Subject: Large FPV quadcopter for carrying loads to hill crews

Hello,

We equip mountain rescue and path repair crews, who now carry rope, tools and medicine uphill by hand. We want a large FPV quadcopter, flown by live video from a nose camera. We expect to sell 500 a year.

It has to lift 6 kg and hover with it for at least 10 minutes. For gusts it needs short bursts of thrust of at least 1.5 times the loaded weight. It must weigh under 3 kg without its pack. Our crews are trained on 16 inch propellers, so keep to that size. With the rotors turning, everything has to stay inside our 1 m square landing mats.

The pack is ours: six cells, 22.2 V, 24 Ah, 2.8 kg, with an XT90 plug. It rides on top. The load goes underneath, and crews set the aircraft down on the load before strapping it on. Both are held with our 20 mm straps.

We also keep our camera, an analogue type 19 mm wide with M2 side holes, and our video transmitter, 37 mm square with M3 threads on a 30.5 mm square and an SMA antenna. The pilot sets the camera by hand, from level to at least 35 degrees up.

It works outdoors from -10 to +40 °C, in dry weather. Crews break arms. They must be able to change one on the hill with hex keys and side cutters, without opening up the electronics.

A small drone workshop will build it. Its dust extraction isn't safe for conductive dust, and it can pay for five moulds at most. The works cost should stay under 650 euros without the pack.

Regards,
Purchasing, hill equipment

**Design reasoning**

### What each rotor must lift

At the brief's limits the aircraft weighs 3 + 2.8 + 6 = 11.8 kg, or 116 N. Bursts of 1.5 times that need 174 N, or 43 N a rotor, so I size each rotor and arm for 45 N.

I aim for 2.2 kg without the pack. Loaded hover is then 11.0 kg, or 27 N a rotor. I estimate 0.7 N m at 5,400 rpm for that, and 7,000 rpm for 45 N.

### Four discs on a one-metre mat

| Choice | For | Against | Verdict |
|---|---|---|---|
| Square layout, 467 mm spacing | equal gaps of 61 mm | less room at the tail for plug and leads | out |
| Wide X, 502 by 428 mm | 96 mm between left and right discs | 22 mm between front and rear discs | chosen |

The swept outline is 502 + 406 = 908 mm by 428 + 406 = 834 mm. Diagonal pairs turn the same way, so the torques cancel and yaw can be controlled.

Three blades keep the speed down. Two of the same chord would need about 1.22 times the speed, and each would pull 1.5 times as hard on the hub.

### A frame that gives up one arm at a time

| Frame | Result at 45 N | Verdict |
|---|---|---|
| One routed plate, arms included | a broken arm scraps the frame | out |
| Aluminium tube arms, 16 x 1 mm | bend 2.4 mm, but need a machined clamp at both ends: 4,000 a year | out on price |
| Carbon laminate arms | stiff, but the dust is conductive | out |
| Phenolic laminate arms between two plates | bend about 15 mm, cut in one operation | chosen |

The arm is 10 mm thick, 18 mm wide near the motor and 29 mm at the clamp. With a mean width of 22 mm and a modulus of 8 GPa it bends 45 × 246³ / (3 × 8,000 × 1,833) = 15 mm. The stress at the outer screw holes is 45 × 254 / (21.7 × 10² / 6) = 32 MPa, against roughly 100 MPa for the laminate. That covers a steady pull, but not the holes' notch effect or fatigue, so the arm's life isn't shown: it must be cycled at full thrust, and widened at the clamp if it cracks. Stiffness is what I give up for price and safe dust.

One arm shape serves all four corners, two of them turned over. The roots lie between 3 mm plates. Eight standoffs carry the top plate, 38 mm above the bottom one.

### Direct drive, and where the thrust goes

The propeller sits straight on the motor, so there is no gearbox to buy. The bought 660 rpm/V stator gives 9.55 / 660 = 0.0145 N m/A.

| Rotor | Needed | Available |
|---|---|---|
| Loaded hover | 0.7 N m, 48 A | 0.8 N m, 55 A lasting |
| Full thrust | about 1.15 N m, 80 A | 1.15 N m, 80 A, in bursts |

Thrust runs from the propeller nut through the shaft, its M3 retaining screw and the lower bearing into the motor base, then through four M4 screws into the arm. Two 696 bearings stand 22 mm apart between centres. The air gap is 0.3 mm, so bearing seats and stator seat are held to 0.02 mm in position.

The camera tilt has no drive: four M2 screws clamp it in soft inserts.

### Cooling the controller under the battery

One board drives all four motors. I estimate 32 W of loss in loaded hover. The pack covers the top plate, so air is scarce above the board. A sink below it therefore leads heat forward to fins in the open front bay, and a 3 mm sink lies on top. At an estimated 0.7 W/K the board reaches 40 + 32 / 0.7 = 86 °C on a hot day.

The lower sink also holds the nuts of the stack and of the inner arm screws. The stack screws end 1 mm under the top plate.

### Pieces and how they are made

| Pieces | Material | Process | What it asks of the shape |
|---|---|---|---|
| Arms, three plates, camera cheeks | phenolic laminate | routed | flat parts, inside corners to suit the cutter |
| Standoffs | aluminium 6061 | turned | both ends alike |
| Motor base; bell | aluminium 6061; 7075 | turned, then milled | round forms first |
| Flux ring | mild steel | turned, painted | plain ring |
| Shaft | stainless 420 | turned, hardened, ground | seats stepped by diameter |
| Bearing spacer | stainless 303 | turned | both ends alike |
| Propellers | PA6-GF30 | moulded, one mould a hand | 1° draft, blunt blade edges |
| Feet, camera inserts | TPU | moulded | open-and-shut moulds |
| Antenna holder | PA12 | printed, eyes drilled | no mould for 500 a year |
| Wire covers | polycarbonate | sawn channel | constant section |
| Lower sink; upper sink | aluminium 6063; 6061 | extruded and milled; milled | fins run lengthwise |
| Both boards | FR4 | assembled boards | 30.5 mm hole square |

At 1,000 propellers of each hand a year, moulding costs far less labour than laying them up.

Stators, magnets, bearings, radios, plugs and screws are bought.

### Wires, plugs and antennas

Three 14 AWG wires run along each arm under a tied cover, to a plug of 5 mm bullets near the root. Two 8 AWG battery leads rise through a rounded nylon collar in the tail, where a tie takes the pull of unplugging. The transmitter's plug has five ways and the receiver's four, so they can't be swapped.

### Assembly, and an arm change on the hill

Arms, clamp plate and lower sink go onto the bottom plate and are screwed from below. Motors, controller, upper sink and flight controller follow, then radios, nose and tail. The top plate closes the body, and the propellers go on last.

To change an arm, the crew cuts the plug's tie, parts the plug and removes three M4 screws and one M3 from below. The nuts are captive. The root is notched, so the arm can pass its stack screw. The rear left arm also carries an antenna, held by one tie.

### Check against the brief

| Target | Verdict |
|---|---|
| 6 kg payload | to be tested; 0.7 of 0.8 N m by estimate, 0.73 with a 0.4 kg load board |
| 10 min loaded hover | to be tested; 80 % of 24 Ah at an estimated 85 A gives 13.5 min, and 12.8 min at 90 A with the load board |
| 1.5 times weight in bursts | to be tested; 180 / 108 = 1.67, or 180 / 112 = 1.61 with the load board |
| Under 3 kg without pack | to be weighed; estimate 2.2 kg, plus up to 0.4 kg for the load board |
| 16 inch propellers | met, 406 mm |
| 1 m square | met, 908 by 834 mm |
| Pack, straps, camera, transmitter | straps and transmitter met, 20 mm in slots 24 to 26 mm long and M3 on 30.5 mm; the pack's size and the camera's hole spacing, drawn as 7 mm, must be asked of the buyer; plug open, see below |
| Set down on the load | missed on a narrow load, until the load board is worked out |
| Camera level to 35° | met, 0 to 40° |
| -10 to +40 °C, dry | to be tested |
| Arm change with hex keys and cutters | not shown; the tools fit, but the tight stack screw still pinches the root. If the arm sticks, a sleeve in the notch must take that preload. Needs fresh cable ties and thread lock |
| No conductive dust | met, if the shafts are ground wet |
| Five moulds at most | met, four; the lower sink also needs an extrusion die, and so do the wire covers if no stock channel fits |
| 650 euros | not costed; served by laminate arms of one shape and moulded propellers; quotes for 500 a year must be summed before release |

Weak spots I accept, save where I name what must be done before release:

- **Soft arms.** With about 0.3 kg at its end, an arm swings at roughly 16 Hz, so the flight controller's gains must stay modest. Flights in gusts must show that these still hold it steady; if not, the arms must be thicker. At full thrust the rotors lean inward, and the 22 mm gap shrinks to about 16 mm.
- **Battery plug.** Loaded hover takes 85 A of its lasting 90 A, and with a 0.4 kg load board 85 × (11.4 / 11.0)^1.5 = 90 A. Once the pack sags below 85 × 22.2 / 90 = 21 V it takes more even without the board, and a plug that melts drops the aircraft. The buyer must be asked for a pack plug with a higher lasting rating, to be matched on the aircraft. That plug must pass a heat run over a full loaded hover at +40 °C, board included.
- **Heat.** At the motors' rated current the board would reach about 97 °C. A cut-off at 100 °C would be only 3 K away, and in flight it drops the aircraft, so the processors must be set to keep the power on however hot they get. At 95 °C the pilot is to be warned by the receiver's telemetry, and must land. The firmware for both isn't in the design yet. Hover with the load board makes about 34 W of heat, and at 95 °C the sinks shed 0.7 × (95 - 40) = 38 W, so the board cools on the way down. A pilot who climbs on at full thrust can still pass the 105 °C that the processors bear, so the firmware must also cap thrust from 95 °C on, at a level that still holds a loaded hover.
- **Open windings.** The motors aren't sealed against rain.
- **No legs.** Loaded, the aircraft stands on its cargo. On a narrow load it can tip with its blades turning, so a wide flat board of at most 0.4 kg must be strapped under the load. Safe standing on a narrow load is missed until then, as the model doesn't have the board. Its width has to be worked out from the height and width of the crews' loads, and weighed against thrust: only 96 mm is free between left and right discs, and whatever reaches under the discs costs lift.

design.py (build123d, millimetres) builds the pieces and their assembly, and ends with product, the parts list, where each made piece names the folder of its shop programs. Its other words: bodies: what moves as one, the first standing still; joins: how the copies of a body hold; joints: a tree, each at 0 in the pose drawn; holds_by: the pair that keeps a setting, or hand, or load; stops: copies that meet at the end of a range; cables: drawn only; order: each copy with the way it comes from, and how far; show: about six seconds of the product at work; in_place: wound, tied or threaded where it sits; carries: the load of its use; yearly: how many are made in a year; spec: the ratings, loads, sizes and flows of such a product; drives: what moves each axis; tools: tool points with their payload; balances: it walks, flies, swims or balances; tolerances: datums, sizes and fits that matter, by piece. Part 1 of 2:

FILE: design.py
import functools
import math

from build123d import *


# ---- Layout and levels
MOTOR_X, MOTOR_Y = 251, 214  # a wide X, 660 on the diagonal
ARM_ANGLE = 35
PLATE_T, ARM_T, FOOT_H = 3, 10, 7
POST_D, POST_SHORT = 6, 25
POST_LONG = POST_SHORT + PLATE_T + ARM_T
Z_ARM = FOOT_H
Z_BOTTOM = Z_ARM - PLATE_T
Z_PAD = Z_ARM + ARM_T
Z_DECK = Z_PAD + PLATE_T
Z_TOP = Z_ARM + POST_LONG
# rotor: side (x), end (y), hand (1 anticlockwise from above), angle of its first blade
ROTORS = {"front left": (1, -1, -1, -6.5), "front right": (-1, -1, 1, -56), "rear right": (-1, 1, -1, 12.5), "rear left": (1, 1, 1, 45)}
CORNERS = [(side, end) for side, end, _, _ in ROTORS.values()]

# ---- Holes
M2_CLEAR, M3_CLEAR, M4_CLEAR = 2.2, 3.2, 4.3
M3_HEAD, M3_SINK = 6.72, 6.8  # ISO 10642, and its countersink
NUT_HOLE, NUT_BODY, NUT_SHANK = {3: 4.2, 4: 6.4}, {3: (5.6, 1.5), 4: (8.7, 2)}, 1.5  # broaching nuts, as PEM KF2: hole, body and height, knurled shank
STACK_PITCH = 30.5  # the usual square of flight stacks and transmitters
FRONT_POST, MIDDLE_POST, REAR_POST = (23, -125), (32, 37), (19, 164)

# ---- Arm: s runs from the motor toward the root, v across, toward the neighbour on the same side
MOTOR_PCD, PAD_BORE = 30, 10
PAD_EDGE = [(30, 9, 12), (14, 18, 6), (0, 14.5, 10), (-15, 18, 6), (-23, 6, 8), (-38, -1, 3), (-37, -9, 3), (-22, -12, 8), (-14, -18, 6), (0, -14.5, 10), (14, -18, 6), (30, -9, 12)]
BEAM_EDGE = [(165, 10.5, 60), (195, 13.5, 60)]  # s, half width, radius
LOBE_S, LOBE_HALF = 246, 14.5  # where the clamp ends
ROOT_GAP = 0.05  # each root stands off both middle planes by this
ROOT_EDGE = [(14, 56, 10), (ROOT_GAP, 56, 1), (ROOT_GAP, 10, 1), (10, ROOT_GAP, 1), (30, ROOT_GAP, 1), (31, 17, 12), (39, 34, 20)]  # in the aircraft's plan
ROOT_NOTCH = 4.2  # open toward the middle, so that an arm draws out past its stack screw
OUTER_BOLT, INNER_BOLT = (254, 8.5), (12, 48)  # s and v; x and y
BRACE_S, BRACE_L, BRACE_W, BRACE_H, BRACE_WALL = 66, 105, 13, 5, 1
BRACE_TIES, BRACE_TIE_W = (BRACE_S + 6, BRACE_S + BRACE_L - 6), 2.5
PLUG_S, PLUG_L, PLUG_W, PLUG_H, PLUG_PITCH = 218, 17, 22, 8, 7  # three 5 mm bullets side by side
TIE_W, TIE_T = 3.6, 1
FOOT_D, FOOT_TIP_D, FOOT_RIM, FOOT_STEM, FOOT_GRIP, FOOT_BARB, FOOT_CORE, FOOT_DRAIN = 18, 13, 2, 6, 0.4, 0.3, 6, 2.6

# ---- Plates: the left half of each outline as x, y, radius
NOTCH_HALF, NOTCH_Y, NOTCH_R = 10, 150, 8  # in the top plate's tail, for the battery leads
TOP_EDGE = [(20, -141, 6), (33, -127, 8), (23, -104, 30), (23, -84, 40), (28, -56, 10), (38, -47, 5), (38, -29, 5), (29, -21, 8), (29, 21, 8), (38, 29, 5), (38, 45, 5),
            (28, 55, 10), (23, 142, 20), (27, 157, 6), (24, 170, 6), (15, 178, 3), (NOTCH_HALF, 175, 2), (NOTCH_HALF, NOTCH_Y, NOTCH_R)]
TOP_SLOTS = [(6, -111, 24, 5), (8, -68, 18, 6), (11, -5, 22, 6), (9, 75, 30, 6), (9, 125, 36, 6)]  # x, y, length, width; mirrored
BATTERY_SLOTS = [(19, -58, 26, 3), (22, 0, 24, 3), (19, 58, 26, 3)]  # for the pack's 20 mm straps; the middle one passes between the stack's nuts
TOP_CROSS_SLOTS = [(-131, 12, 5), (-33, 14, 8), (14, 12, 8)]  # y, length, width
NOSE_EDGE = [(17, -156, 5), (30, -134, 8), (31, -118, 6), (24, -108, 15), (25, -84, 8)]
TAIL_EDGE = [(26, 86, 8), (24, 146, 20), (27, 160, 6), (24, 173, 6), (11, 190, 4)]
WAIST_EDGE = [(40, 34, 20), (32, 15, 20)]
CLAMP_END_Y = 65
BOTTOM_SLOTS = [(8, -98, 26, 6), (15, 82, 26, 4), (6, 120, 20, 5)]  # two pairs for cargo straps, over bare plate, and vents under the transmitter
BUMPER_AT, BUMPER_D, BUMPER_TIP_D = (27, 58), 12, 10  # keep the screw heads off the ground and off the cargo

# ---- Nose
CHEEK_X = (POST_SHORT + PLATE_T) / 2
TAB_Y, TAB_L, TAB_H, TAB_PLAY, RELIEF_D = -130, 12, 2.8, 0.3, 2.4
CHEEK_EDGE = [(-118, Z_ARM, 0), (-118, Z_TOP, 0), (-148, Z_TOP, 4), (-156, 42, 5), (-167, 24, 8), (-168, 18, 2), (-175, 16, 3), (-177, 8, 3), (-173, 4, 2), (-161, 8, 3), (-158, Z_ARM, 2)]
CHEEK_SLOT = ((-151, 38), (-158, 26), 4)
NOSE_BAR = (-162, 15)
CAMERA_Y, CAMERA_Z, CAMERA_TILT, CAMERA_MOST = -138, 26, 10, 40
CAMERA_W, CAMERA_FRONT, CAMERA_BACK, LENS_D, LENS_REACH = 19, 7, 11, 14, 23  # a 19 mm micro camera
GUIDE_R = 7  # the second side screw runs in an arc about the first
INSERT_SPIGOT, INSERT_FLANGE, INSERT_GRIP = (16, 13, 3), (21, 20, 3), 0.2  # length, height, corner
INSERT_T = (POST_SHORT - CAMERA_W) / 2

# ---- Motor 4214, heights above the pad
BASE_D, BASE_H, SCALLOP_R, SCALLOP_AT = 38, 7, 9, 21.5
SEAT_D, TUBE_TOP, STEP_BORE = 22, 29, 13
BEARING_BORE, BEARING_D, BEARING_W, BEARING_Z = 6, 15, 5, 2  # 696
BEARING_PRESS = 0.015  # as an N6 seat
BEARING_SEAT = BEARING_D - BEARING_PRESS
STATOR_D, STATOR_H, STATOR_Z, STATOR_BORE, YOKE_D, TEETH, TOOTH_W, SHOE_T, SLOT_GAP = 42, 14, 14, 19, 24.5, 12, 3.6, 1.2, 2
COIL_FROM, COIL_TO, COIL_OVER = 12.6, 19, 3
BELL_D, RING_BORE, RING_Z, RING_TOP = 50, 46.6, 11.5, 31
POLES, MAGNET_BORE, MAGNET_H, MAGNET_ARC = 14, 42.6, 15, 20
FINGER_H, MAGNET_PLAY = 2.5, 0.4  # fingers on the bell's spigot space the magnets; play in degrees
SPIGOT_H, RIM_BORE, DECK_Z, DECK_TOP, RIM_TOP, RIM_W, RIM_BEVEL = 2.5, 43.6, 33, 36, 37.5, 1.8, 0.4
BOSS_D, BOSS_TOP = 19, 46
SERRATIONS, SERRATION_H = 24, 0.4  # bite into the propeller's hub
SPOKES, SPOKE_W, WINDOW_FROM, WINDOW_TO, WINDOW_R = 6, 4, 11, 21, 2.2
JOURNAL_D, COLLAR_D, BELL_BORE, PRESS, SHAFT_TOP, THREAD_L = 5.99, 8.5, 6.5, 0.03, 69, 13
SHAFT_SHORT, RETAINER_DEPTH = 0.3, 8  # the shaft ends inside the lower bearing, so that the screw clamps both inner rings
PROP_SEAT_D = 5.98
SPACER_D, SPACER_BORE, PILOT_D, PILOT_L = 8.5, 6.1, 12.5, 3
SPACER_L = TUBE_TOP - BEARING_Z - 2 * BEARING_W
GLUE_GAP, LEAD_IN = 0.04, 0.3

# ---- Propeller 16 x 6.1, three blades
PROP_R, PROP_PITCH, BLADES = 203, 155, 3
HUB_D, HUB_H, HUB_BORE, HUB_WIDEST, HUB_WALL, HUB_ROOF, DRAFT = 22, 13, 6, 3, 2.5, 3, 1
EDGE_LAND, CAMBER = 0.8, 0.035
# radius, leading edge, trailing edge, thickness, height of mid chord, steepest angle
BLADE = [(6.5, 7, -7, 4.6, 6, 12), (14, 9, -8.5, 4.6, 5.8, 15), (25, 12, -11.5, 4.5, 5.4, 18), (40, 15, -14.5, 4.3, 5, 20), (55, 17.8, -16, 4, 4.8, 20), (70, 19.6, -15.7, 3.7, 4.9, 20),
         (85, 20.2, -14.6, 3.4, 5.2, 20), (100, 19.8, -13.2, 3.2, 5.5, 20), (120, 18.2, -11.2, 2.9, 6, 20), (140, 16, -9.3, 2.6, 6.4, 20), (160, 13.3, -7.5, 2.2, 6.8, 20),
         (180, 10.2, -5.8, 1.8, 7.2, 20), (192, 8.1, -4.9, 1.5, 7.4, 20), (199, 6, -4.5, 1.3, 7.5, 20), (PROP_R, 1.5, -4.2, 1.1, 7.4, 20)]

# ---- Stack
BOARD_T, BOARD_HOLE, GROMMET_D, GROMMET_UNDER, GROMMET_OVER = 1.6, 4, 6.5, 3.5, 2
ESC_GAP = 2.5  # between the speed controller and each of its sinks
ESC_W, ESC_L, ESC_TAB_W, ESC_TAB_Y, BOARD_R = 66, 64, 52, 90, 2  # the tab behind carries the capacitors and the battery leads
TAB_BOLT = (21.5, 84)
PHASE_X, PHASE_YS, PHASE_HOLE = 30.5, (5.5, 16, 26.5), 2.2
LEAD_X, LEAD_Y, LEAD_HOLE = 21.3, 64, 4.5
FC_W, FET_X, FET_H = 42, 23.7, 1.7
SOCKET_X, SOCKET_BACK, SOCKET_MOUTH, SIGNAL_PLUG = 4.5, 3.5, 2.8, (2, 2.8)  # JST SH: a socket's middle from the board's edge, its mouth from its middle; length and height of a plug's grip
SINK_W, SINK_L, SINK_BASE, SINK_H, SINK_NOTCH, FIN_PITCH, FIN_GAP = 52, 60, 1.2, 3, (14, 5), 4.5, 3.2
COOLER_T, COOLER_HALF, COOLER_NOSE_HALF, COOLER_FRONT, NUT_POCKET = 3, 27.5, 21, -112, {3: 8, 4: 10}
COOLER_FIN_T, COOLER_FIN_H, COOLER_FIN_XS, COOLER_FIN_END = 1.5, 18, (3.5, 8.5, 13.5, 18.5), -55
THERMAL_T, THERMAL_W, THERMAL_L = 1, 6.5, 59  # the transistors squeeze it to 0.8
PATCH_Y, PATCH_W, PATCH_L, PATCH_T = -25, 20, 12, 3  # a pad on bare copper under the board's front edge, squeezed to the gap
Z_COOLER = Z_DECK + COOLER_T
Z_ESC = Z_COOLER + ESC_GAP
Z_SINK = Z_ESC + BOARD_T + ESC_GAP
Z_FC = Z_SINK + SINK_H + GROMMET_UNDER
SOCKET_H = 1.5
Z_SOCKET = Z_FC + BOARD_T + SOCKET_H
ESC_PLUG_Y, FC_PLUG_Y = (size / 2 - SOCKET_BACK + SOCKET_MOUTH + SIGNAL_PLUG[0] for size in (ESC_L, FC_W))  # where the wires leave
Z_STACK_NUT = Z_FC + BOARD_T + GROMMET_OVER
Z_LOOM, Z_LEAD = 41, 38.4  # over the capacitors and beside them, both under the battery's strap
TAPE_T = 1.5

# ---- Rear bay and tail
VTX_Y, VTX_W, VTX_H, VTX_LEGS = 120, 37, 13, 3
RX_Y, RX_W, RX_L, RX_H = 152, 26, 18, 5
HOLDER_WALL, HOLDER_PLAY, HOLDER_BACK, HOLDER_BACK_HALF = 2.2, 0.4, 194, 9
EYE_GRIP, EYE_SLIT, EYE_LEAD_IN = 0.1, 1, 0.6  # each eye is slit and drilled to size, and takes 20 N to push over its standoff
FAIRLEAD, FAIRLEAD_Y, FAIRLEAD_WALL, FAIRLEAD_PROUD, FAIRLEAD_R = (16, 23, 5), 165.5, 1.6, 0.8, 1.2  # lines the top plate's notch: width, length and corner of its opening
LEAD_TIE_Y, TONGUE_W = 143, 12
SMA_Y, SMA_Z, SMA_TILT, SMA_D, SMA_WALL, SMA_BOSS, SMA_FLATS = 186, 53, 25, 6.35, 2.5, 14, 8  # SMA, 1/4-36
SMA_WINDOW = (SMA_FLATS, 10, 3.6)  # width, length and height of the opening between the socket's pocket and the fairlead
MAST_D, MAST_TURN, CAP_DIAMETER, CAP_LENGTH = 3, 8, 27, 26
MAST = [(34, 28), (44, 26), (25, 38), (20, 52), (14, 57)]  # length and lean of each stretch of the stem
DIPOLE_Y, DIPOLE_Z, DIPOLE_HUB_D, DIPOLE_HUB_L, CLIP_L, CLIP_WALL, CLIP_BARB = 201, 16, 6, 32, 22, 1.3, 0.5
CLIP_GRIP, TAIL_STEM = 0.3, (12, 5, 4)  # length, width and height of the stem that keys the tail dipole
WHIP_D, WHIP_TIP_D, WHIP_TIP_L = 1.2, 2.4, 14
TAIL_TIPS = [(162, 6, 2), (-149, -42, 3)]
ARM_DIPOLE_S, ARM_DIPOLE_V, ARM_TIPS, ARM_STEM = 123, -3, [(-7, 90, 3), (-5, -88, -6)], (20, 5, DIPOLE_HUB_D)
XT90_AT, XT90_LEAN, XT90_TURN, XT90_SIZE, XT90_PITCH = (18, 225, 94), 16, 10, (21, 10, 32), 11
PHASE_D, LEAD_D, SIGNAL_D, SIGNAL_PITCH = 3.5, 6, 0.8, 1  # 14 AWG, 8 AWG and 28 AWG silicone wire


def sin(angle):
    return math.sin(math.radians(angle))


def cos(angle):
    return math.cos(math.radians(angle))


def arm_to_plan(s, v):
    """A point of the rear left arm in the aircraft's plan."""
    return MOTOR_X - s * cos(ARM_ANGLE) + v * sin(ARM_ANGLE), MOTOR_Y - s * sin(ARM_ANGLE) - v * cos(ARM_ANGLE)


def plan_to_arm(x, y):
    return (MOTOR_X - x) * cos(ARM_ANGLE) + (MOTOR_Y - y) * sin(ARM_ANGLE), (x - MOTOR_X) * sin(ARM_ANGLE) - (y - MOTOR_Y) * cos(ARM_ANGLE)


def four(*points):
    return [(side * x, end * y) for side, end in CORNERS for x, y in points]


def pair(*points):
    return [(side * x, y) for x, y in points for side in (1, -1)]


OUTER_BOLTS = [arm_to_plan(OUTER_BOLT[0], way * OUTER_BOLT[1]) for way in (1, -1)]
ARM_BOLTS = [*OUTER_BOLTS, INNER_BOLT]
STACK_BOLT = (STACK_PITCH / 2, STACK_PITCH / 2)
VTX_BOLTS = [(x, VTX_Y + y) for x, y in four(STACK_BOLT)]
LOBE_EDGE = [(*arm_to_plan(LOBE_S, -LOBE_HALF - 1), 5), (*arm_to_plan(LOBE_S, LOBE_HALF + 1), 5), *WAIST_EDGE]
SIDE_EDGE = [(x, -y, r) for x, y, r in LOBE_EDGE] + LOBE_EDGE[::-1]
BOTTOM = (Align.CENTER, Align.CENTER, Align.MIN)
TOP = (Align.CENTER, Align.CENTER, Align.MAX)


def outline(corners):
    """A face through corners (x, y, radius)."""
    points, edges, ends = [Vector(x, y) for x, y, _ in corners], [], []
    for before, at, after, (_, _, radius) in zip(points[-1:] + points, points, points[1:] + points, corners):
        a, b = (before - at).normalized(), (after - at).normalized()
        half = math.acos(a.dot(b)) / 2
        ends.append((at + a * radius / math.tan(half), at + b * radius / math.tan(half)))
        if radius:
            edges.append(Edge.make_three_point_arc(ends[-1][0], at + (a + b).normalized() * (radius / math.sin(half) - radius), ends[-1][1]))
    face = Face(Wire(edges + [Edge.make_line(p[1], q[0]) for p, q in zip(ends, ends[1:] + ends)]))
    return face if face.normal_at().Z > 0 else -face


def symmetric(half):
    return outline(half + [(-x, y, r) for x, y, r in reversed(half)])


def turned(profile):
    """A solid of revolution about z, from points (radius, z)."""
    with BuildPart(mode=Mode.PRIVATE) as part:
        with BuildSketch(Plane.XZ):
            with BuildLine():
                Polyline(*profile, close=True)
            make_face()
        revolve(axis=Axis.Z)
    return part.part


def sleeve(outer, bore, length, bevel=0):
    r, b = outer / 2, bore / 2
    return turned([(b, 0), (r - bevel, 0), (r, bevel), (r, length - bevel), (r - bevel, length), (b, length)] if bevel else [(b, 0), (r, 0), (r, length), (b, length)])




def make_arm():
    """One piece for all four corners: two lie the other way up."""
    with BuildPart() as arm:
        with BuildSketch():
            add(outline([*PAD_EDGE, *[(s, -v, r) for s, v, r in BEAM_EDGE], (LOBE_S, -LOBE_HALF, 0), *[(*plan_to_arm(x, y), r) for x, y, r in ROOT_EDGE],
                         (LOBE_S, LOBE_HALF, 30), *reversed(BEAM_EDGE)]))
            Circle(PAD_BORE / 2, mode=Mode.SUBTRACT)
            with PolarLocations(MOTOR_PCD / 2, 4, 45), Locations((0, 0)):
                Circle(M4_CLEAR / 2, mode=Mode.SUBTRACT)
            with Locations(*[plan_to_arm(*p) for p in ARM_BOLTS]):
                Circle(M4_CLEAR / 2, mode=Mode.SUBTRACT)
            with Locations(plan_to_arm(*MIDDLE_POST)):
                Circle(M3_CLEAR / 2, mode=Mode.SUBTRACT)
            SlotCenterPoint(plan_to_arm(0, 0), plan_to_arm(*STACK_BOLT), ROOT_NOTCH, mode=Mode.SUBTRACT)
        extrude(amount=ARM_T / 2, both=True)
    return arm.part


def long_slots(slots):
    """Slots along the body on both sides, with the two that take the cheeks' tabs."""
    with BuildSketch(mode=Mode.PRIVATE) as sketch:
        for x, y, length, width in [*slots, (CHEEK_X, TAB_Y, TAB_L + PLATE_T - 0.4, PLATE_T + TAB_PLAY)]:
            with Locations(*pair((x, y))):
                SlotOverall(length, width, rotation=90)
    return sketch.sketch


def make_bottom_plate():
    with BuildPart() as plate:
        with BuildSketch():
            add(symmetric(NOSE_EDGE + SIDE_EDGE + TAIL_EDGE))
            add(long_slots(BOTTOM_SLOTS), mode=Mode.SUBTRACT)
            with Locations(*four(*ARM_BOLTS)):
                Circle(M4_CLEAR / 2, mode=Mode.SUBTRACT)
            with Locations(*four(MIDDLE_POST, STACK_BOLT), *pair(FRONT_POST, REAR_POST), *VTX_BOLTS):
                Circle(M3_CLEAR / 2, mode=Mode.SUBTRACT)
        extrude(amount=PLATE_T)
    return plate.part


def make_clamp_plate():
    """Lies across the arm roots and carries the press nuts of their outer screws."""
    with BuildPart() as plate:
        with BuildSketch():
            add(symmetric([(14, -CLAMP_END_Y, 15), *SIDE_EDGE, (14, CLAMP_END_Y, 15)]))
            for d, places in ((NUT_HOLE[4], four(*OUTER_BOLTS)), (M4_CLEAR, four(INNER_BOLT)), (M3_CLEAR, four(MIDDLE_POST, STACK_BOLT))):
                with Locations(*places):
                    Circle(d / 2, mode=Mode.SUBTRACT)
        extrude(amount=PLATE_T)
    return plate.part


def make_top_plate():
    """Carries the battery, which lies over four flush screws; its leads rise through the notch in the tail."""
    with BuildPart() as plate:
        with BuildSketch():
            add(symmetric(TOP_EDGE))
            add(long_slots(TOP_SLOTS + BATTERY_SLOTS), mode=Mode.SUBTRACT)
            for y, length, width in TOP_CROSS_SLOTS:
                with Locations((0, y)):
                    SlotOverall(length, width, mode=Mode.SUBTRACT)
            with Locations(*pair(FRONT_POST, REAR_POST)):
                Circle(M3_CLEAR / 2, mode=Mode.SUBTRACT)
        extrude(amount=PLATE_T)
        with Locations(*[(x, y, PLATE_T) for x, y in four(MIDDLE_POST)]):
            CounterSinkHole(M3_CLEAR / 2, M3_SINK / 2, counter_sink_angle=90)
    return plate.part


def make_camera_cheek():
    """Drawn in the aircraft's y and z. Reliefs beside the tabs let the shoulders seat."""
    with BuildPart() as cheek:
        with BuildSketch():
            add(outline(CHEEK_EDGE))
            with Locations((TAB_Y, (Z_ARM + Z_TOP) / 2)):
                RectangleRounded(TAB_L, POST_LONG + 2 * TAB_H, 0.5)
                with GridLocations(TAB_L + RELIEF_D, POST_LONG, 2, 2):
                    Circle(RELIEF_D / 2, mode=Mode.SUBTRACT)
            a, b, width = CHEEK_SLOT
            SlotCenterPoint(((a[0] + b[0]) / 2, (a[1] + b[1]) / 2), a, width, mode=Mode.SUBTRACT)
            with Locations((CAMERA_Y + GUIDE_R / 2, CAMERA_Z)):
                RectangleRounded(*INSERT_SPIGOT, mode=Mode.SUBTRACT)
            with Locations(NOSE_BAR):
                Circle(M3_CLEAR / 2, mode=Mode.SUBTRACT)
        extrude(amount=PLATE_T / 2, both=True)
    return cheek.part


POST_TAP = 11


def standoff(length):
    with BuildPart() as post:
        Cylinder(POST_D / 2, length, align=BOTTOM)
        chamfer(post.edges().filter_by(GeomType.CIRCLE), LEAD_IN)
        Cylinder(2.5 / 2, length, align=BOTTOM, mode=Mode.SUBTRACT)
        with Locations((0, 0, 0), (0, 0, length - POST_TAP)):
            Cylinder(3 / 2, POST_TAP, align=BOTTOM, mode=Mode.SUBTRACT)
    return post.part


def make_long_standoff():
    return standoff(POST_LONG)


def make_short_standoff():
    return standoff(POST_SHORT)


def make_arm_brace():
    """A plastic channel that is tied down over the phase wires and takes none of the arm's load. With its ties cut it lifts off, and the motor comes away with its plug."""
    with BuildPart() as brace:
        with BuildSketch(Plane.YZ):
            Rectangle(BRACE_W, BRACE_H, align=(Align.CENTER, Align.MIN))
            Rectangle(BRACE_W - 2 * BRACE_WALL, BRACE_H - BRACE_WALL, align=(Align.CENTER, Align.MIN), mode=Mode.SUBTRACT)
        extrude(amount=BRACE_L)
    return brace.part


def make_foot():
    """Its barbed stem is pushed into the middle hole of the motor pad. The hole through it drains the motor, and lets a key reach the retaining screw."""
    stem, step = PAD_BORE / 2 + FOOT_GRIP / 2, FOOT_STEM / 3
    barbs = [point for z in (step, 2 * step) for point in ((stem - 0.05, z), (stem + FOOT_BARB, z))]
    with BuildPart() as foot:
        add(turned([(FOOT_DRAIN / 2, -FOOT_H), (FOOT_TIP_D / 2, -FOOT_H), (FOOT_D / 2 - FOOT_RIM * sin(1.5 * DRAFT), -FOOT_RIM), (FOOT_D / 2, 0), (stem, 0), *barbs, (stem - 0.7, FOOT_STEM),
                    (FOOT_CORE / 2, FOOT_STEM), (FOOT_CORE / 2 - 0.2, -FOOT_H / 2), (FOOT_DRAIN / 2, -FOOT_H / 2)]))
        fillet(foot.edges().filter_by(GeomType.CIRCLE).group_by(Axis.Z)[0].sort_by(SortBy.RADIUS)[-1], 1.5)
    return foot.part


def make_camera_insert():
    """A soft pad between camera and cheek, tight in the cheek's window and shut in by its flange; the arc slot ends the tilt."""
    with BuildPart() as insert:
        with BuildSketch(), Locations((GUIDE_R / 2, 0)):
            RectangleRounded(*INSERT_FLANGE)
        extrude(amount=INSERT_T)
        with BuildSketch(Plane.XY.offset(INSERT_T)), Locations((GUIDE_R / 2, 0)):
            RectangleRounded(INSERT_SPIGOT[0] + 2 * INSERT_GRIP, INSERT_SPIGOT[1] + 2 * INSERT_GRIP, INSERT_SPIGOT[2] + INSERT_GRIP)
        extrude(amount=PLATE_T)
        chamfer(insert.edges().group_by(Axis.Z)[-1], 0.8)
        with BuildSketch():
            Circle(M2_CLEAR / 2)
            with BuildLine(mode=Mode.PRIVATE) as arc:
                CenterArc((0, 0), GUIDE_R, -CAMERA_MOST / 2 + 0.8, CAMERA_MOST - 1.6)
            SlotArc(arc.edge(), M2_CLEAR)
        extrude(amount=INSERT_T + PLATE_T, mode=Mode.SUBTRACT)
    return insert.part


SMA_PLACE = Pos(0, SMA_Y, SMA_Z) * Rot(-SMA_TILT, 0, 0)
HOLDER_PLACE = Pos(0, REAR_POST[1], Z_ARM)


def fairlead():
    """A collar that stands up through the top plate's notch, so that the leads meet only rounded nylon. From the holder's roof."""
    width, length, corner = FAIRLEAD
    half, front, back = width / 2 + FAIRLEAD_WALL, NOTCH_Y + HOLDER_PLAY, FAIRLEAD_Y + length / 2 + FAIRLEAD_WALL
    with BuildPart(mode=Mode.PRIVATE) as collar:
        with BuildSketch():
            add(symmetric([(half, front, NOTCH_R - HOLDER_PLAY), (half, back, corner + FAIRLEAD_WALL)]))
            with Locations((0, FAIRLEAD_Y)):
                RectangleRounded(*FAIRLEAD, mode=Mode.SUBTRACT)
        extrude(amount=HOLDER_WALL + HOLDER_PLAY + PLATE_T + FAIRLEAD_PROUD)
        fillet([edge for face in collar.faces().filter_by(Plane.XY) for edge in face.inner_wires()[0].edges()], FAIRLEAD_R)
    return collar.part


def make_antenna_holder():
    """Is pushed down over the rear standoffs, which its eyes grip. The video socket stands in its roof, the battery leads are tied to its tongue, and the tail dipole snaps into its clip."""
    x, height, back = REAR_POST[0], POST_LONG - HOLDER_PLAY, HOLDER_BACK - REAR_POST[1]
    eye, bore, roof, tie = (POST_D + HOLDER_PLAY) / 2, (POST_D - EYE_GRIP) / 2, height - HOLDER_WALL, LEAD_TIE_Y - REAR_POST[1]
    notch, sma = NOTCH_Y - REAR_POST[1], Plane(HOLDER_PLACE.inverse() * SMA_PLACE)
    clip = (DIPOLE_Y - REAR_POST[1], DIPOLE_Z - Z_ARM)
    with BuildPart() as holder:
        with BuildSketch():
            add(symmetric([(x + eye + HOLDER_WALL - 0.5, 0, 0), (x + eye + 1, 6, 5), (HOLDER_BACK_HALF + 1, back, 4)]))
            with Locations(*pair((x, 0))):
                Circle(eye + HOLDER_WALL)
        extrude(amount=height)
        with BuildSketch(sma):
            Circle(SMA_BOSS / 2)
        extrude(amount=-14)
        with BuildSketch(Plane.YZ), Locations(clip):
            Circle(DIPOLE_HUB_D / 2 + CLIP_WALL)
            Rectangle(clip[0] - back + 1, DIPOLE_HUB_D + 2 * CLIP_WALL, align=(Align.MAX, Align.CENTER))
        extrude(amount=CLIP_L / 2, both=True)
        # the room for the leads and the pigtail
        with BuildSketch():
            add(symmetric([(x - eye - HOLDER_WALL, -8, 0), (x - eye - HOLDER_WALL, 8, 0), (x - 1, 9, 0), (HOLDER_BACK_HALF - 0.5, back - HOLDER_WALL, 2)]))
        extrude(amount=roof, mode=Mode.SUBTRACT)
        # the roof runs on forward to the fairlead and the tongue
        with BuildSketch(Plane.XY.offset(roof)):
            add(symmetric([(NOTCH_HALF + 1, notch - 3, 3), (x, 1, 0)]))
        extrude(amount=HOLDER_WALL)
        with BuildSketch(Plane.XY.offset(Z_LEAD + LEAD_D / 2 - Z_ARM)), Locations((0, tie - TIE_W)):
            Rectangle(TONGUE_W, notch - tie + TIE_W, align=(Align.CENTER, Align.MIN))
            SlotOverall(TONGUE_W + 4, 3)
        extrude(amount=HOLDER_WALL)
        with BuildSketch(Plane.XY.offset(roof)), Locations((0, FAIRLEAD_Y - REAR_POST[1])):
            RectangleRounded(*(size + FAIRLEAD_WALL * k for size, k in zip(FAIRLEAD, (1.8, 1.8, 0.9))))
        extrude(amount=2 * SMA_BOSS, mode=Mode.SUBTRACT)
        with Locations((0, -REAR_POST[1], roof)):
            add(fairlead())
        with Locations(*pair((x, 0))):
            Cylinder(bore, height, align=BOTTOM, mode=Mode.SUBTRACT)
            Cone(bore + EYE_LEAD_IN, bore, 2 * EYE_LEAD_IN, align=BOTTOM, mode=Mode.SUBTRACT)
            Box(EYE_SLIT, eye + HOLDER_WALL, height, align=(Align.CENTER, Align.MAX, Align.MIN), mode=Mode.SUBTRACT)
        with Locations(sma):
            Cylinder((SMA_D + HOLDER_PLAY) / 2, SMA_WALL, align=TOP, mode=Mode.SUBTRACT)
        with BuildSketch(sma.offset(-SMA_WALL)):  # keeps the socket from turning with its nut
            RegularPolygon((SMA_FLATS + HOLDER_PLAY) / 2, 6, major_radius=False)
        extrude(amount=-20, mode=Mode.SUBTRACT)
        with Locations((0, FAIRLEAD_Y + FAIRLEAD[1] / 2 - REAR_POST[1], roof)):  # the wall between pocket and fairlead ends blunt
            Box(*SMA_WINDOW, align=BOTTOM, mode=Mode.SUBTRACT)
        with BuildSketch(Plane.YZ), Locations(clip):
            Circle((DIPOLE_HUB_D - CLIP_GRIP) / 2)
            Rectangle(DIPOLE_HUB_D, DIPOLE_HUB_D - 2 * CLIP_BARB, align=(Align.MIN, Align.CENTER))
            Rectangle(2 * (clip[0] - back), TAIL_STEM[2] + HOLDER_PLAY / 2)
        extrude(amount=CLIP_L / 2, both=True, mode=Mode.SUBTRACT)
        with Locations((0, back, clip[1])):  # the dipole's stem goes through here, and keeps it from sliding and rolling
            Box(TAIL_STEM[1] + HOLDER_PLAY / 2, 4 * HOLDER_WALL, TAIL_STEM[2] + HOLDER_PLAY / 2, mode=Mode.SUBTRACT)
    return holder.part


# ---- Motor

UPPER_BEARING_Z = TUBE_TOP - BEARING_W
BASE_OUTSIDE = [(BASE_D / 2, 0), (BASE_D / 2, BASE_H), (SEAT_D / 2, BASE_H), (SEAT_D / 2, STATOR_Z), ((STATOR_BORE - GLUE_GAP) / 2, STATOR_Z),
                ((STATOR_BORE - GLUE_GAP) / 2, TUBE_TOP - LEAD_IN), ((STATOR_BORE - GLUE_GAP) / 2 - LEAD_IN, TUBE_TOP)]
BASE_INSIDE = [(BEARING_SEAT / 2 + LEAD_IN, TUBE_TOP), (BEARING_SEAT / 2, TUBE_TOP - LEAD_IN), (BEARING_SEAT / 2, UPPER_BEARING_Z), (STEP_BORE / 2, UPPER_BEARING_Z),
               (STEP_BORE / 2, BEARING_Z + BEARING_W), (BEARING_SEAT / 2, BEARING_Z + BEARING_W), (BEARING_SEAT / 2, LEAD_IN), (BEARING_SEAT / 2 + LEAD_IN, 0)]
MOTOR_BOLTS = [(MOTOR_PCD / 2 * cos(45 + 90 * k), MOTOR_PCD / 2 * sin(45 + 90 * k)) for k in range(4)]


def make_motor_base():
    """A cross foot and the tube that carries both bearings and the stator."""
    with BuildPart() as base:
        add(turned(BASE_OUTSIDE + BASE_INSIDE))
        with PolarLocations(SCALLOP_AT, 4):
            Cylinder(SCALLOP_R, BASE_H, align=BOTTOM, mode=Mode.SUBTRACT)
        with Locations(*MOTOR_BOLTS):
            Cylinder(4 / 2, BASE_H, align=BOTTOM, mode=Mode.SUBTRACT)
    return base.part


SPIGOT_Z, SPIGOT_R = RING_TOP - SPIGOT_H, (RING_BORE - GLUE_GAP) / 2
FINGER_Z = SPIGOT_Z - FINGER_H
BELL_TOP_SIDE = [(BELL_BORE / 2, BOSS_TOP), (BOSS_D / 2 - 0.5, BOSS_TOP), (BOSS_D / 2, BOSS_TOP - 0.5), (BOSS_D / 2, RIM_TOP + 1), (BOSS_D / 2 + 1, RIM_TOP), (BOSS_D / 2 + 1, DECK_TOP),
                 (BELL_D / 2 - RIM_W, DECK_TOP), (BELL_D / 2 - RIM_W, RIM_TOP), (BELL_D / 2 - RIM_BEVEL, RIM_TOP), (BELL_D / 2, RIM_TOP - RIM_BEVEL)]
BELL_UNDERSIDE = [(BELL_D / 2, RING_TOP), (SPIGOT_R, RING_TOP), (SPIGOT_R, FINGER_Z + LEAD_IN), (SPIGOT_R - LEAD_IN, FINGER_Z), (RIM_BORE / 2, FINGER_Z), (RIM_BORE / 2, DECK_Z),
                  (BELL_BORE / 2 + LEAD_IN, DECK_Z), (BELL_BORE / 2, DECK_Z + LEAD_IN)]


def bell_windows():
    with BuildSketch(mode=Mode.PRIVATE) as windows:
        Circle(WINDOW_TO)
        Circle(WINDOW_FROM, mode=Mode.SUBTRACT)
        with PolarLocations(WINDOW_TO, SPOKES):
            Rectangle(2 * WINDOW_TO - 2, SPOKE_W, mode=Mode.SUBTRACT)
        fillet(windows.vertices(), WINDOW_R)
    return windows.sketch


def make_motor_bell():
    """Its spigot centres the flux ring and ends in fingers, with a pocket for each magnet between them. Balancing putty goes inside the rim and inside the ring's skirt."""
    with BuildPart() as bell:
        add(turned(BELL_TOP_SIDE + BELL_UNDERSIDE))
        with BuildSketch(Plane.XY.offset(DECK_Z)):
            add(bell_windows())
        extrude(amount=DECK_TOP - DECK_Z, mode=Mode.SUBTRACT)
        with BuildPart(mode=Mode.PRIVATE) as pocket:
            with BuildSketch(Plane.XZ), Locations((MAGNET_BORE / 2, FINGER_Z)):
                Rectangle((BELL_D - MAGNET_BORE) / 2, FINGER_H, align=(Align.MIN, Align.MIN))
            revolve(axis=Axis.Z, revolution_arc=MAGNET_ARC + MAGNET_PLAY)
        with PolarLocations(0, POLES, -MAGNET_PLAY / 2):
            add(pocket.part, mode=Mode.SUBTRACT)
        with BuildPart(mode=Mode.PRIVATE) as groove:
            with BuildSketch(Plane.YZ.offset(BELL_BORE / 2 - 0.1)):
                Polygon((0, BOSS_TOP - SERRATION_H), (SERRATION_H, BOSS_TOP), (-SERRATION_H, BOSS_TOP), align=None)
            extrude(amount=BOSS_D / 2)
        with PolarLocations(0, SERRATIONS):
            add(groove.part, mode=Mode.SUBTRACT)
    return bell.part


def make_flux_ring():
    with BuildPart() as ring:
        add(sleeve(BELL_D, RING_BORE, RING_TOP - RING_Z, LEAD_IN))
    return ring.part


SHAFT_Z, SEAT_TOP, SEAT_R = BEARING_Z + SHAFT_SHORT, BOSS_TOP - 0.5, (BELL_BORE + PRESS) / 2
RETAINER_DRILL, THREAD_Z = RETAINER_DEPTH + 2, SHAFT_TOP - THREAD_L


def make_motor_shaft():
    """Journal, collar, press seat for the bell, propeller seat and M6 thread; the retaining screw goes into its lower end."""
    with BuildPart() as shaft:
        add(turned([(0, SHAFT_Z), (JOURNAL_D / 2 - LEAD_IN, SHAFT_Z), (JOURNAL_D / 2, SHAFT_Z + LEAD_IN), (JOURNAL_D / 2, TUBE_TOP), (COLLAR_D / 2, TUBE_TOP), (COLLAR_D / 2, DECK_Z),
                    (SEAT_R, DECK_Z), (SEAT_R, SEAT_TOP - 0.5), (PROP_SEAT_D / 2, SEAT_TOP), (PROP_SEAT_D / 2, THREAD_Z), (3, THREAD_Z), (3, SHAFT_TOP - 0.6), (2.4, SHAFT_TOP), (0, SHAFT_TOP)]))
        with Locations((0, 0, SHAFT_Z)):
            Cylinder(3 / 2, RETAINER_DEPTH, align=BOTTOM, mode=Mode.SUBTRACT)
            Cylinder(2.5 / 2, RETAINER_DRILL, align=BOTTOM, mode=Mode.SUBTRACT)
    return shaft.part


def make_bearing_spacer():
    """Alike at both ends. Its pilot centres it in the base until the shaft comes, and then runs clear."""
    r, bore, pilot, step = SPACER_D / 2, SPACER_BORE / 2, PILOT_D / 2, (SPACER_L - PILOT_L) / 2
    half = [(bore, LEAD_IN), (bore + LEAD_IN, 0), (r, 0), (r, step), (pilot - LEAD_IN, step), (pilot, step + LEAD_IN)]
    with BuildPart() as spacer:
        add(turned(half + [(x, SPACER_L - z) for x, z in reversed(half)]))
    return spacer.part


def make_stator_core():
    with BuildPart() as core:
        with BuildSketch():
            Circle(STATOR_D / 2)
            Circle(STATOR_D / 2 - SHOE_T, mode=Mode.SUBTRACT)
            with PolarLocations(STATOR_D / 2, TEETH, 180 / TEETH):
                Rectangle(4 * SHOE_T, SLOT_GAP, mode=Mode.SUBTRACT)
            with PolarLocations((STATOR_D + YOKE_D - SHOE_T - 1) / 4, TEETH):
                Rectangle((STATOR_D - YOKE_D - SHOE_T + 1) / 2, TOOTH_W)
            Circle(YOKE_D / 2)
            Circle(STATOR_BORE / 2, mode=Mode.SUBTRACT)
        extrude(amount=STATOR_H)
    return core.part


def make_stator_winding():
    """Twelve coils, and the ring of their connections under them."""
    with BuildPart() as coil:
        for r in (COIL_FROM, COIL_TO):
            width = 2 * r * sin(180 / TEETH) - 0.5
            with BuildSketch(Plane.YZ.offset(r)), Locations((0, STATOR_H / 2)):
                RectangleRounded(width, STATOR_H + 2 * COIL_OVER, 2.6)
        loft()
        with Locations((0, 0, STATOR_H / 2)):
            Box(STATOR_D, TOOTH_W, STATOR_H, mode=Mode.SUBTRACT)
    with BuildPart() as winding:
        with PolarLocations(0, TEETH):
            add(coil.part)
        with Locations((0, 0, -COIL_OVER - 1)):
            add(sleeve(2 * COIL_FROM + 8, 2 * COIL_FROM + 2, 2))
    return winding.part


def make_magnet():
    with BuildPart() as magnet:
        with BuildSketch(Plane.XZ), Locations((MAGNET_BORE / 2, 0)):
            Rectangle(SPIGOT_R - MAGNET_BORE / 2, MAGNET_H, align=(Align.MIN, Align.MIN))
        revolve(axis=Axis.Z, revolution_arc=MAGNET_ARC)
    return magnet.part


def make_bearing_inner_ring():
    return sleeve(8.9, BEARING_BORE, BEARING_W)


def make_bearing_outer_ring():
    return sleeve(BEARING_D, 9.4, BEARING_W, LEAD_IN)



CHORD_STEPS = (0, 0.03, 0.1, 0.25, 0.45, 0.7, 1)


def blade_lines(station):
    """Along the chord from the leading edge: y, height of the mean line, half thickness."""
    r, lead, trail, thickness, height, steepest = station
    slope = min(PROP_PITCH / (2 * math.pi * r), sin(steepest) / cos(steepest))
    chord = lead - trail
    return [(lead - t * chord, height + (0.5 - t) * chord * slope + 4 * CAMBER * chord * t * (1 - t), EDGE_LAND / 2 + (thickness - EDGE_LAND) * 1.3 * math.sqrt(t) * (1 - t)) for t in CHORD_STEPS]


@functools.cache
def blade():
    """Along x, leading edge toward +y; both edges end in a land, where the mould parts."""
    with BuildPart() as one:
        for station in BLADE:
            back, face = ([(y, z + way * half) for y, z, half in blade_lines(station)] for way in (1, -1))
            with BuildSketch(Plane.YZ.offset(station[0])):
                with BuildLine():
                    Spline(*back)
                    Line(back[-1], face[-1])
                    Spline(*face[::-1])
                    Line(face[0], back[0])
                make_face()
        loft()
    return one.part


@functools.cache
def make_propeller_ccw():
    """Its bore is reamed, and it is balanced on that bore."""
    taper = sin(DRAFT)
    inner, outer, depth = HUB_BORE / 2 + HUB_WALL, HUB_D / 2 - HUB_WALL, HUB_H - HUB_ROOF
    with BuildPart() as pocket:  # cores the hub out from below, between ribs under the blades
        add(turned([(inner, 0), (outer, 0), (outer - depth * taper, depth), (inner + depth * taper, depth)]))
        for k in range(BLADES):
            with BuildSketch(Plane.YZ.rotated((0, 0, 360 / BLADES * k))):
                Trapezoid(HUB_WALL, depth, 90 + DRAFT, align=(Align.CENTER, Align.MIN))
            extrude(amount=HUB_D, mode=Mode.SUBTRACT)
    with BuildPart() as propeller:
        add(turned([(0, 0), (HUB_D / 2 - HUB_WIDEST * taper, 0), (HUB_D / 2, HUB_WIDEST), (HUB_D / 2 - (HUB_H - HUB_WIDEST) * taper, HUB_H), (0, HUB_H)]))
        with PolarLocations(0, BLADES):
            add(blade())
        add(pocket.part, mode=Mode.SUBTRACT)
        Cylinder(HUB_BORE / 2, HUB_H, align=BOTTOM, mode=Mode.SUBTRACT)
    return propeller.part


def make_propeller_cw():
    with BuildPart() as propeller:
        add(make_propeller_ccw())
        mirror(about=Plane.XZ, mode=Mode.REPLACE)
    return propeller.part


# ---- Stack

ESC_EDGE = [(ESC_W / 2, -ESC_L / 2, BOARD_R), (ESC_W / 2, ESC_L / 2, BOARD_R), (ESC_TAB_W / 2, ESC_L / 2, BOARD_R), (ESC_TAB_W / 2, ESC_TAB_Y, BOARD_R)]
ESC_BOLTS = four(STACK_BOLT) + pair(TAB_BOLT)


def make_speed_controller():
    with BuildPart() as board:
        with BuildSketch():
            add(symmetric(ESC_EDGE))
            for d, places in ((BOARD_HOLE, ESC_BOLTS), (LEAD_HOLE, pair((LEAD_X, LEAD_Y))), (PHASE_HOLE, four(*[(PHASE_X, y) for y in PHASE_YS]))):
                with Locations(*places):
                    Circle(d / 2, mode=Mode.SUBTRACT)
        extrude(amount=BOARD_T)
    return board.part


def make_flight_controller():
    with BuildPart() as board:
        with BuildSketch():
            RectangleRounded(FC_W, FC_W, BOARD_R)
            with Locations(*four(STACK_BOLT)):
                Circle(BOARD_HOLE / 2, mode=Mode.SUBTRACT)
        extrude(amount=BOARD_T)
    return board.part


SINK_EDGE = [(SINK_NOTCH[0] / 2, SINK_NOTCH[1] - SINK_L / 2, 2), (SINK_NOTCH[0] / 2, -SINK_L / 2, 1), (SINK_W / 2, -SINK_L / 2, 3), (SINK_W / 2, SINK_L / 2, 3)]


def make_heat_sink():
    """Lies on the high-side transistors. Its fins run fore and aft; the flight controller's grommets stand on their tops."""
    with BuildPart() as sink:
        with BuildSketch():
            add(symmetric(SINK_EDGE))
            with Locations(*four(STACK_BOLT)):
                Circle(M3_CLEAR / 2, mode=Mode.SUBTRACT)
        extrude(amount=SINK_H)
        with Locations(*[(x, 0, SINK_BASE) for x in GROOVES]):
            Box(FIN_GAP, SINK_L, SINK_H, align=BOTTOM, mode=Mode.SUBTRACT)
    return sink.part


GROOVES = [0, *(side * x for x in (FIN_PITCH, 2 * FIN_PITCH, STACK_PITCH / 2 + 6.5) for side in (1, -1))]


COOLER_EDGE = [(COOLER_NOSE_HALF, COOLER_FRONT, 0), (COOLER_NOSE_HALF, -39, 6), (COOLER_HALF, -ESC_L / 2, 3), (COOLER_HALF, ESC_L / 2, 3), (COOLER_NOSE_HALF, 39, 6), (COOLER_NOSE_HALF, 54, 3),
               (11, 58, 6), (11, 73, 6), (COOLER_HALF, 78, 3), (COOLER_HALF, ESC_TAB_Y, 0)]
COOLER_FINS = [x for x, _ in pair(*[(x, 0) for x in COOLER_FIN_XS])]
COOLER_NUTS = {3: ESC_BOLTS, 4: four(INNER_BOLT)}


def make_lower_heat_sink():
    """Lies on the clamp plate, under the low-side transistors, and leads their heat to fins in the open front bay. It carries the nuts of the stack and of the arms' inner screws."""
    with BuildPart() as sink:
        with BuildSketch():
            add(symmetric(COOLER_EDGE))
        extrude(amount=COOLER_T)
        with BuildSketch(Plane.XY.offset(COOLER_T)), Locations(*[(x, COOLER_FRONT) for x in COOLER_FINS]):
            Rectangle(COOLER_FIN_T, COOLER_FIN_END - COOLER_FRONT, align=(Align.CENTER, Align.MIN))
        extrude(amount=COOLER_FIN_H)
        for d, places in COOLER_NUTS.items():
            with Locations(*[(x, y, COOLER_T) for x, y in places]):
                CounterBoreHole(NUT_HOLE[d] / 2, NUT_POCKET[d] / 2, COOLER_T - NUT_SHANK)
    return sink.part


def make_thermal_pad():
    with BuildPart() as pad:
        Box(THERMAL_W, THERMAL_L, THERMAL_T, align=BOTTOM)
    return pad.part


def make_board_pad():
    with BuildPart() as pad:
        Box(PATCH_W, PATCH_L, PATCH_T, align=BOTTOM)
    return pad.part


def grommet(under, over):
    """At its fitted height, to which the locknuts are set."""
    top = BOARD_T + over
    return turned([(1.5, -under), (GROMMET_D / 2, -under), (GROMMET_D / 2, 0), (BOARD_HOLE / 2, 0), (BOARD_HOLE / 2, BOARD_T), (GROMMET_D / 2, BOARD_T), (GROMMET_D / 2, top), (1.5, top)])


def make_grommet():
    return grommet(GROMMET_UNDER, GROMMET_OVER)


def make_lower_grommet():
    return grommet(ESC_GAP, ESC_GAP)


def make_foam_tape():
    with BuildPart() as tape:
        Box(22, 12, TAPE_T, align=BOTTOM)
    return tape.part


# ---- Bought units

GUIDE_AT = (GUIDE_R * cos(CAMERA_MOST / 2), GUIDE_R * sin(CAMERA_MOST / 2))
CAMERA_TAP = 5


def make_camera():
    """About its pivot, looking along -y."""
    with BuildPart() as camera:
        with BuildSketch(Plane.XZ.offset(-CAMERA_BACK)):
            RectangleRounded(CAMERA_W, CAMERA_W, 2)
        extrude(amount=CAMERA_BACK + CAMERA_FRONT)
        with Locations(Plane.XZ.offset(CAMERA_FRONT)):
            reach = LENS_REACH - CAMERA_FRONT
            add(turned([(0, 0), (7.5, 0), (7.5, 4), (6, 4), (6, reach - 6), (LENS_D / 2, reach - 5), (LENS_D / 2, reach), (5.5, reach), (5, reach - 1), (0, reach - 1)]))
        for side in (1, -1):
            with Locations(*[Pos(side * (CAMERA_W - CAMERA_TAP) / 2, y, z) * Rot(0, 90, 0) for y, z in ((0, 0), GUIDE_AT)]):
                Cylinder(1, CAMERA_TAP, mode=Mode.SUBTRACT)
    return camera.part


def make_lens_glass():
    with BuildPart() as glass:
        with BuildSketch(Plane.XZ):
            with BuildLine():
                Polyline((0, 1.4), (0, 0), (5, 0))
                RadiusArc((5, 0), (0, 1.4), -9.7)
            make_face()
        revolve(axis=Axis.Z)
    return glass.part


def make_video_transmitter():
    with BuildPart() as unit:
        with BuildSketch(Plane.XY.offset(VTX_LEGS)):
            RectangleRounded(VTX_W, VTX_W, 3)
        extrude(amount=VTX_H - VTX_LEGS)
        with Locations((0, 0, VTX_H)), GridLocations(3.5, 0, 7, 1):
            Box(2, VTX_W, 3, align=TOP, mode=Mode.SUBTRACT)
        with Locations(*four(STACK_BOLT)):
            Cylinder(2.75, VTX_LEGS, align=BOTTOM)
            Cylinder(1.5, 7, align=BOTTOM, mode=Mode.SUBTRACT)
    return unit.part


def make_receiver():
    with BuildPart() as unit:
        Box(RX_W, RX_L, RX_H, align=BOTTOM)
        fillet(unit.edges().filter_by(Axis.X), 1.2)
    return unit.part


def make_sma_socket():
    """On the holder's roof at z = 0."""
    with BuildPart() as socket:
        with BuildSketch(Plane.XY.offset(-SMA_WALL)):
            RegularPolygon(SMA_FLATS / 2, 6, major_radius=False)
        extrude(amount=-2)
        with Locations((0, 0, -SMA_WALL)):
            Cylinder(SMA_D / 2, SMA_WALL + 8, align=BOTTOM)
            Cylinder(2, 8, align=TOP)
    return socket.part


def make_sma_nut():
    with BuildPart() as nut:
        with BuildSketch():
            RegularPolygon(SMA_FLATS / 2, 6, major_radius=False)
            Circle(SMA_D / 2, mode=Mode.SUBTRACT)
        extrude(amount=2)
    return nut.part


def make_video_antenna():
    """SMA plug, a coaxial stem that is bent by hand, and the cap. About the socket's axis."""
    way = lambda lean: Vector(-sin(MAST_TURN) * sin(lean), sin(lean - SMA_TILT), cos(lean - SMA_TILT)).normalized()
    points = [Vector(0, 0, 11), Vector(0, 0, 20)]
    for length, lean in MAST:
        points.append(points[-1] + way(lean) * length)
    with BuildPart() as antenna:
        with BuildLine() as stem:
            FilletPolyline(*points, radius=40)
        with BuildSketch(Plane.XY.offset(11)):
            Circle(MAST_D / 2)
        sweep()
        with BuildSketch(Plane.XY.offset(4)):
            RegularPolygon(4.5, 6, major_radius=False)
        extrude(amount=8)
        with Locations((0, 0, 4)):
            Cylinder(SMA_D / 2, 4, align=BOTTOM, mode=Mode.SUBTRACT)
        r = CAP_DIAMETER / 2
        with Locations(Plane(points[-1], z_dir=way(MAST[-1][1] - 8))):
            add(turned([(0, -2), (5, -2), (7, 0), (7, 3), (r - 2, 4), (r, 6), (r, 8), (r - 0.4, 8.4), (r, 8.8), (r, CAP_LENGTH - 1), (r - 1, CAP_LENGTH + 1), (r - 3, CAP_LENGTH + 2), (0, CAP_LENGTH + 2)]))
    return antenna.part


def dipole(axis, tips, stem):
    """A moulded hub along the axis, its stem (length, width, height) square to that, and two whips with sleeved tips."""
    with BuildPart() as antenna:
        with Locations(Plane((0, 0, 0), z_dir=axis)):
            half, r = DIPOLE_HUB_L / 2, DIPOLE_HUB_D / 2
            add(turned([(0, -half), (r - 1.2, -half), (r, 4 - half), (r, half - 4), (r - 1.2, half), (0, half)]))
        with Locations(Plane((0, 0, 0), x_dir=(axis[1], axis[0], 0), z_dir=(0, 0, 1))):
            Box(*stem, align=(Align.MAX, Align.CENTER, Align.CENTER))
        for way, tip in zip((1, -1), tips):
            root = Vector(axis) * way * (DIPOLE_HUB_L / 2 - 1)
            run = Vector(tip) - root
            with Locations(Plane(root, z_dir=run)):
                neck = run.length - WHIP_TIP_L
                add(turned([(0, 0), (WHIP_D / 2, 0), (WHIP_D / 2, neck), (WHIP_TIP_D / 2, neck + 1), (WHIP_TIP_D / 2, run.length), (0, run.length)]))
    return antenna.part


def make_tail_dipole():
    return dipole((1, 0, 0), TAIL_TIPS, TAIL_STEM)


def make_arm_dipole():
    return dipole((0, 1, 0), [(x, -y, z) for x, y, z in reversed(ARM_TIPS)], ARM_STEM)

def make_battery_plug():
    """XT90, with its sheath; the leads enter at z = 0."""
    w, t, h = XT90_SIZE
    with BuildPart() as plug:
        with BuildSketch():
            add(outline([(-w / 2, -t / 2, 1), (w / 2 - 3, -t / 2, 1), (w / 2, -2, 1), (w / 2, 2, 1), (w / 2 - 3, t / 2, 1), (-w / 2, t / 2, 1)]))
        extrude(amount=h)
        with Locations((-0.5, 0, h)):
            Box(w - 5, t - 2.4, 11, align=TOP, mode=Mode.SUBTRACT)
        with Locations(*[(x, 0, h - 11) for x, _ in pair((XT90_PITCH / 2 - 0.5, 0))]):
            Cylinder(2.25, 9, align=BOTTOM)
    return plug.part


def make_lead_sleeve():
    return sleeve(LEAD_D + 1.4, LEAD_D, 10)


def signal_plug(ways):
    """The grip of a JST SH plug, from its wires along -y."""
    with BuildPart() as plug:
        Box((ways + 2) * SIGNAL_PITCH, *SIGNAL_PLUG, align=(Align.CENTER, Align.MAX, Align.CENTER))
    return plug.part


def make_harness_plug():
    return signal_plug(8)


def make_signal_plug():
    return signal_plug(4)


def make_transmitter_plug():
    """The 9 V lead has one way more than the 5 V leads of camera and receiver, so that they can't change places."""
    return signal_plug(5)


def make_motor_plug():
    """Three bullets in one flat sleeve, from the mating face along x. An outer one is turned round, so that the halves fit one way only. Both are drawn alike"""
    with BuildPart() as plug:
        with BuildSketch(Plane.YZ), Locations((0, PLUG_H / 2)):
            RectangleRounded(PLUG_W, PLUG_H, 3)
        extrude(amount=PLUG_L)
        with Locations((0, 0, PLUG_H)):
            Box(2 * (PLUG_L - 9), PLUG_W, 1, align=TOP, mode=Mode.SUBTRACT)
    return plug.part


def cable_tie(inside, head, width=TIE_W):
    """A band along x round the outline (y, z, radius), and its head."""
    with BuildPart() as tie:
        with BuildSketch(Plane.YZ):
            add(outline(inside))
            offset(amount=TIE_T)
            with Locations(head):
                Rectangle(5, 4, align=(Align.CENTER, Align.MIN))
            add(outline(inside), mode=Mode.SUBTRACT)
        extrude(amount=width / 2, both=True)
    return tie.part


def beam_half(s):
    rows = [PAD_EDGE[0], *BEAM_EDGE, (LOBE_S, LOBE_HALF, 0)]
    return next(a[1] + (b[1] - a[1]) * (s - a[0]) / (b[0] - a[0]) for a, b in zip(rows, rows[1:]) if s <= b[0])


def make_plug_tie():
    half = beam_half(PLUG_S + TIE_W / 2)
    return cable_tie([(half, -ARM_T, 0), (half, 0, 0), (PLUG_W / 2, PLUG_H - 1, 2), (-PLUG_W / 2, PLUG_H - 1, 2), (-half, 0, 0), (-half, -ARM_T, 0)], (0, -ARM_T - 4))


def brace_tie(s):
    half = beam_half(s + BRACE_TIE_W / 2)
    return cable_tie([(half, -ARM_T, 0), (half, 0, 0), (BRACE_W / 2, BRACE_H, 0), (-BRACE_W / 2, BRACE_H, 0), (-half, 0, 0), (-half, -ARM_T, 0)], (0, -ARM_T - 4), BRACE_TIE_W)


def make_outer_brace_tie():
    return brace_tie(BRACE_TIES[0])


def make_inner_brace_tie():
    return brace_tie(BRACE_TIES[1])


ANTENNA_TIE_S = ARM_DIPOLE_S + 11


def make_antenna_tie():
    half, top, stem = beam_half(ANTENNA_TIE_S + TIE_W / 2), BRACE_H + DIPOLE_HUB_D, ARM_STEM[1] / 2
    return cable_tie([(half, -ARM_T, 0), (half, 0, 0), (BRACE_W / 2, BRACE_H, 0), (ARM_DIPOLE_V + stem, top, 0), (ARM_DIPOLE_V - stem, top, 0), (-half, 0, 0), (-half, -ARM_T, 0)], (ARM_DIPOLE_V, top))


def make_lead_tie():
    """Round both battery leads and the holder's tongue: it takes the pull of unplugging off the solder pads."""
    top = LEAD_D / 2 + HOLDER_WALL
    half = [(LEAD_D + 0.2, -LEAD_D / 2, LEAD_D / 2 - 0.2), (TONGUE_W / 2, top, 0)]
    return cable_tie(half + [(-y, z, r) for y, z, r in reversed(half)], (0, -LEAD_D / 2 - 4))


# ---- Standard parts


def button_screw(d, length):
    """ISO 7380"""
    head, high, key = {3: (5.7, 1.65, 2), 4: (7.6, 2.2, 2.5)}[d]
    with BuildPart() as screw:
        with BuildSketch(Plane.XZ):
            with BuildLine():
                Polyline((0.3 * head, high), (0, high), (0, -length), (0.38 * d, -length), (d / 2, 0.12 * d - length), (d / 2, 0), (head / 2, 0), (head / 2, 0.15 * high))
                RadiusArc((head / 2, 0.15 * high), (0.3 * head, high), -0.55 * head)
            make_face()
        revolve(axis=Axis.Z)
        with BuildSketch(Plane.XY.offset(high)):
            RegularPolygon(key / 2, 6, major_radius=False)
        extrude(amount=-0.6 * high, mode=Mode.SUBTRACT)
    return screw.part


def countersunk_screw(length):
    """ISO 10642, M3"""
    high, key = (M3_HEAD - 3) / 2, 2
    with BuildPart() as screw:
        add(turned([(0, 0), (M3_HEAD / 2, 0), (1.5, -high), (1.5, 0.3 - length), (1.2, -length), (0, -length)]))
        with BuildSketch():
            RegularPolygon(key / 2, 6, major_radius=False)
        extrude(amount=-0.6 * high, mode=Mode.SUBTRACT)
    return screw.part


def cap_screw(d, length):
    """ISO 4762, for M2"""
    head, key = 1.9 * d, 0.75 * d
    with BuildPart() as screw:
        Cylinder(head / 2, d, align=BOTTOM)
        Cylinder(d / 2, length, align=TOP)
        with BuildSketch(Plane.XY.offset(d)):
            RegularPolygon(key / 2, 6, major_radius=False)
        extrude(amount=-0.55 * d, mode=Mode.SUBTRACT)
    return screw.part


def locknut(d):
    """ISO 10511"""
    flats, hexagon, high = {3: (5.5, 2.4, 4), 6: (10, 5.2, 7)}[d]
    with BuildPart() as nut:
        with BuildSketch():
            RegularPolygon(flats / 2, 6, major_radius=False)
        extrude(amount=hexagon)
        with Locations((0, 0, hexagon)):
            Cone(0.47 * flats, 0.4 * flats, high - hexagon, align=BOTTOM)
        Cylinder(d / 2, high, align=BOTTOM, mode=Mode.SUBTRACT)
    return nut.part


def press_nut(d):
    """The knurl on its shank cuts into the hole."""
    body, high = NUT_BODY[d]
    return turned([(d / 2, -NUT_SHANK), (NUT_HOLE[d] / 2, -NUT_SHANK), (NUT_HOLE[d] / 2, 0), (body / 2, 0), (body / 2, high), (d / 2, high)])


def make_bumper():
    with BuildPart() as bumper:
        Cone(BUMPER_TIP_D / 2, BUMPER_D / 2, Z_BOTTOM, align=TOP)
    return bumper.part


RETAINER_WASHER_T, PROP_WASHER_T = 0.8, 1.6

# ---- Places

OVER = Rot(180, 0, 0)
ARMS = [Pos(side * MOTOR_X, end * MOTOR_Y, Z_PAD) * Rot(0, 0, math.degrees(math.atan2(-end * sin(ARM_ANGLE), -side * cos(ARM_ANGLE)))) for side, end in CORNERS]  # on the pad, x toward the root
SPINS = [Pos(side * MOTOR_X, end * MOTOR_Y, Z_PAD) * Rot(0, 0, angle) for side, end, _, angle in ROTORS.values()]
HANDS = [hand for _, _, hand, _ in ROTORS.values()]
CAMERA_PLACE = Pos(0, CAMERA_Y, CAMERA_Z) * Rot(-CAMERA_TILT, 0, 0)
XT90_PLACE = Pos(XT90_AT) * Rot(-XT90_LEAN, 0, 0) * Rot(0, 0, XT90_TURN)
BEARING_ZS = (BEARING_Z, UPPER_BEARING_Z)
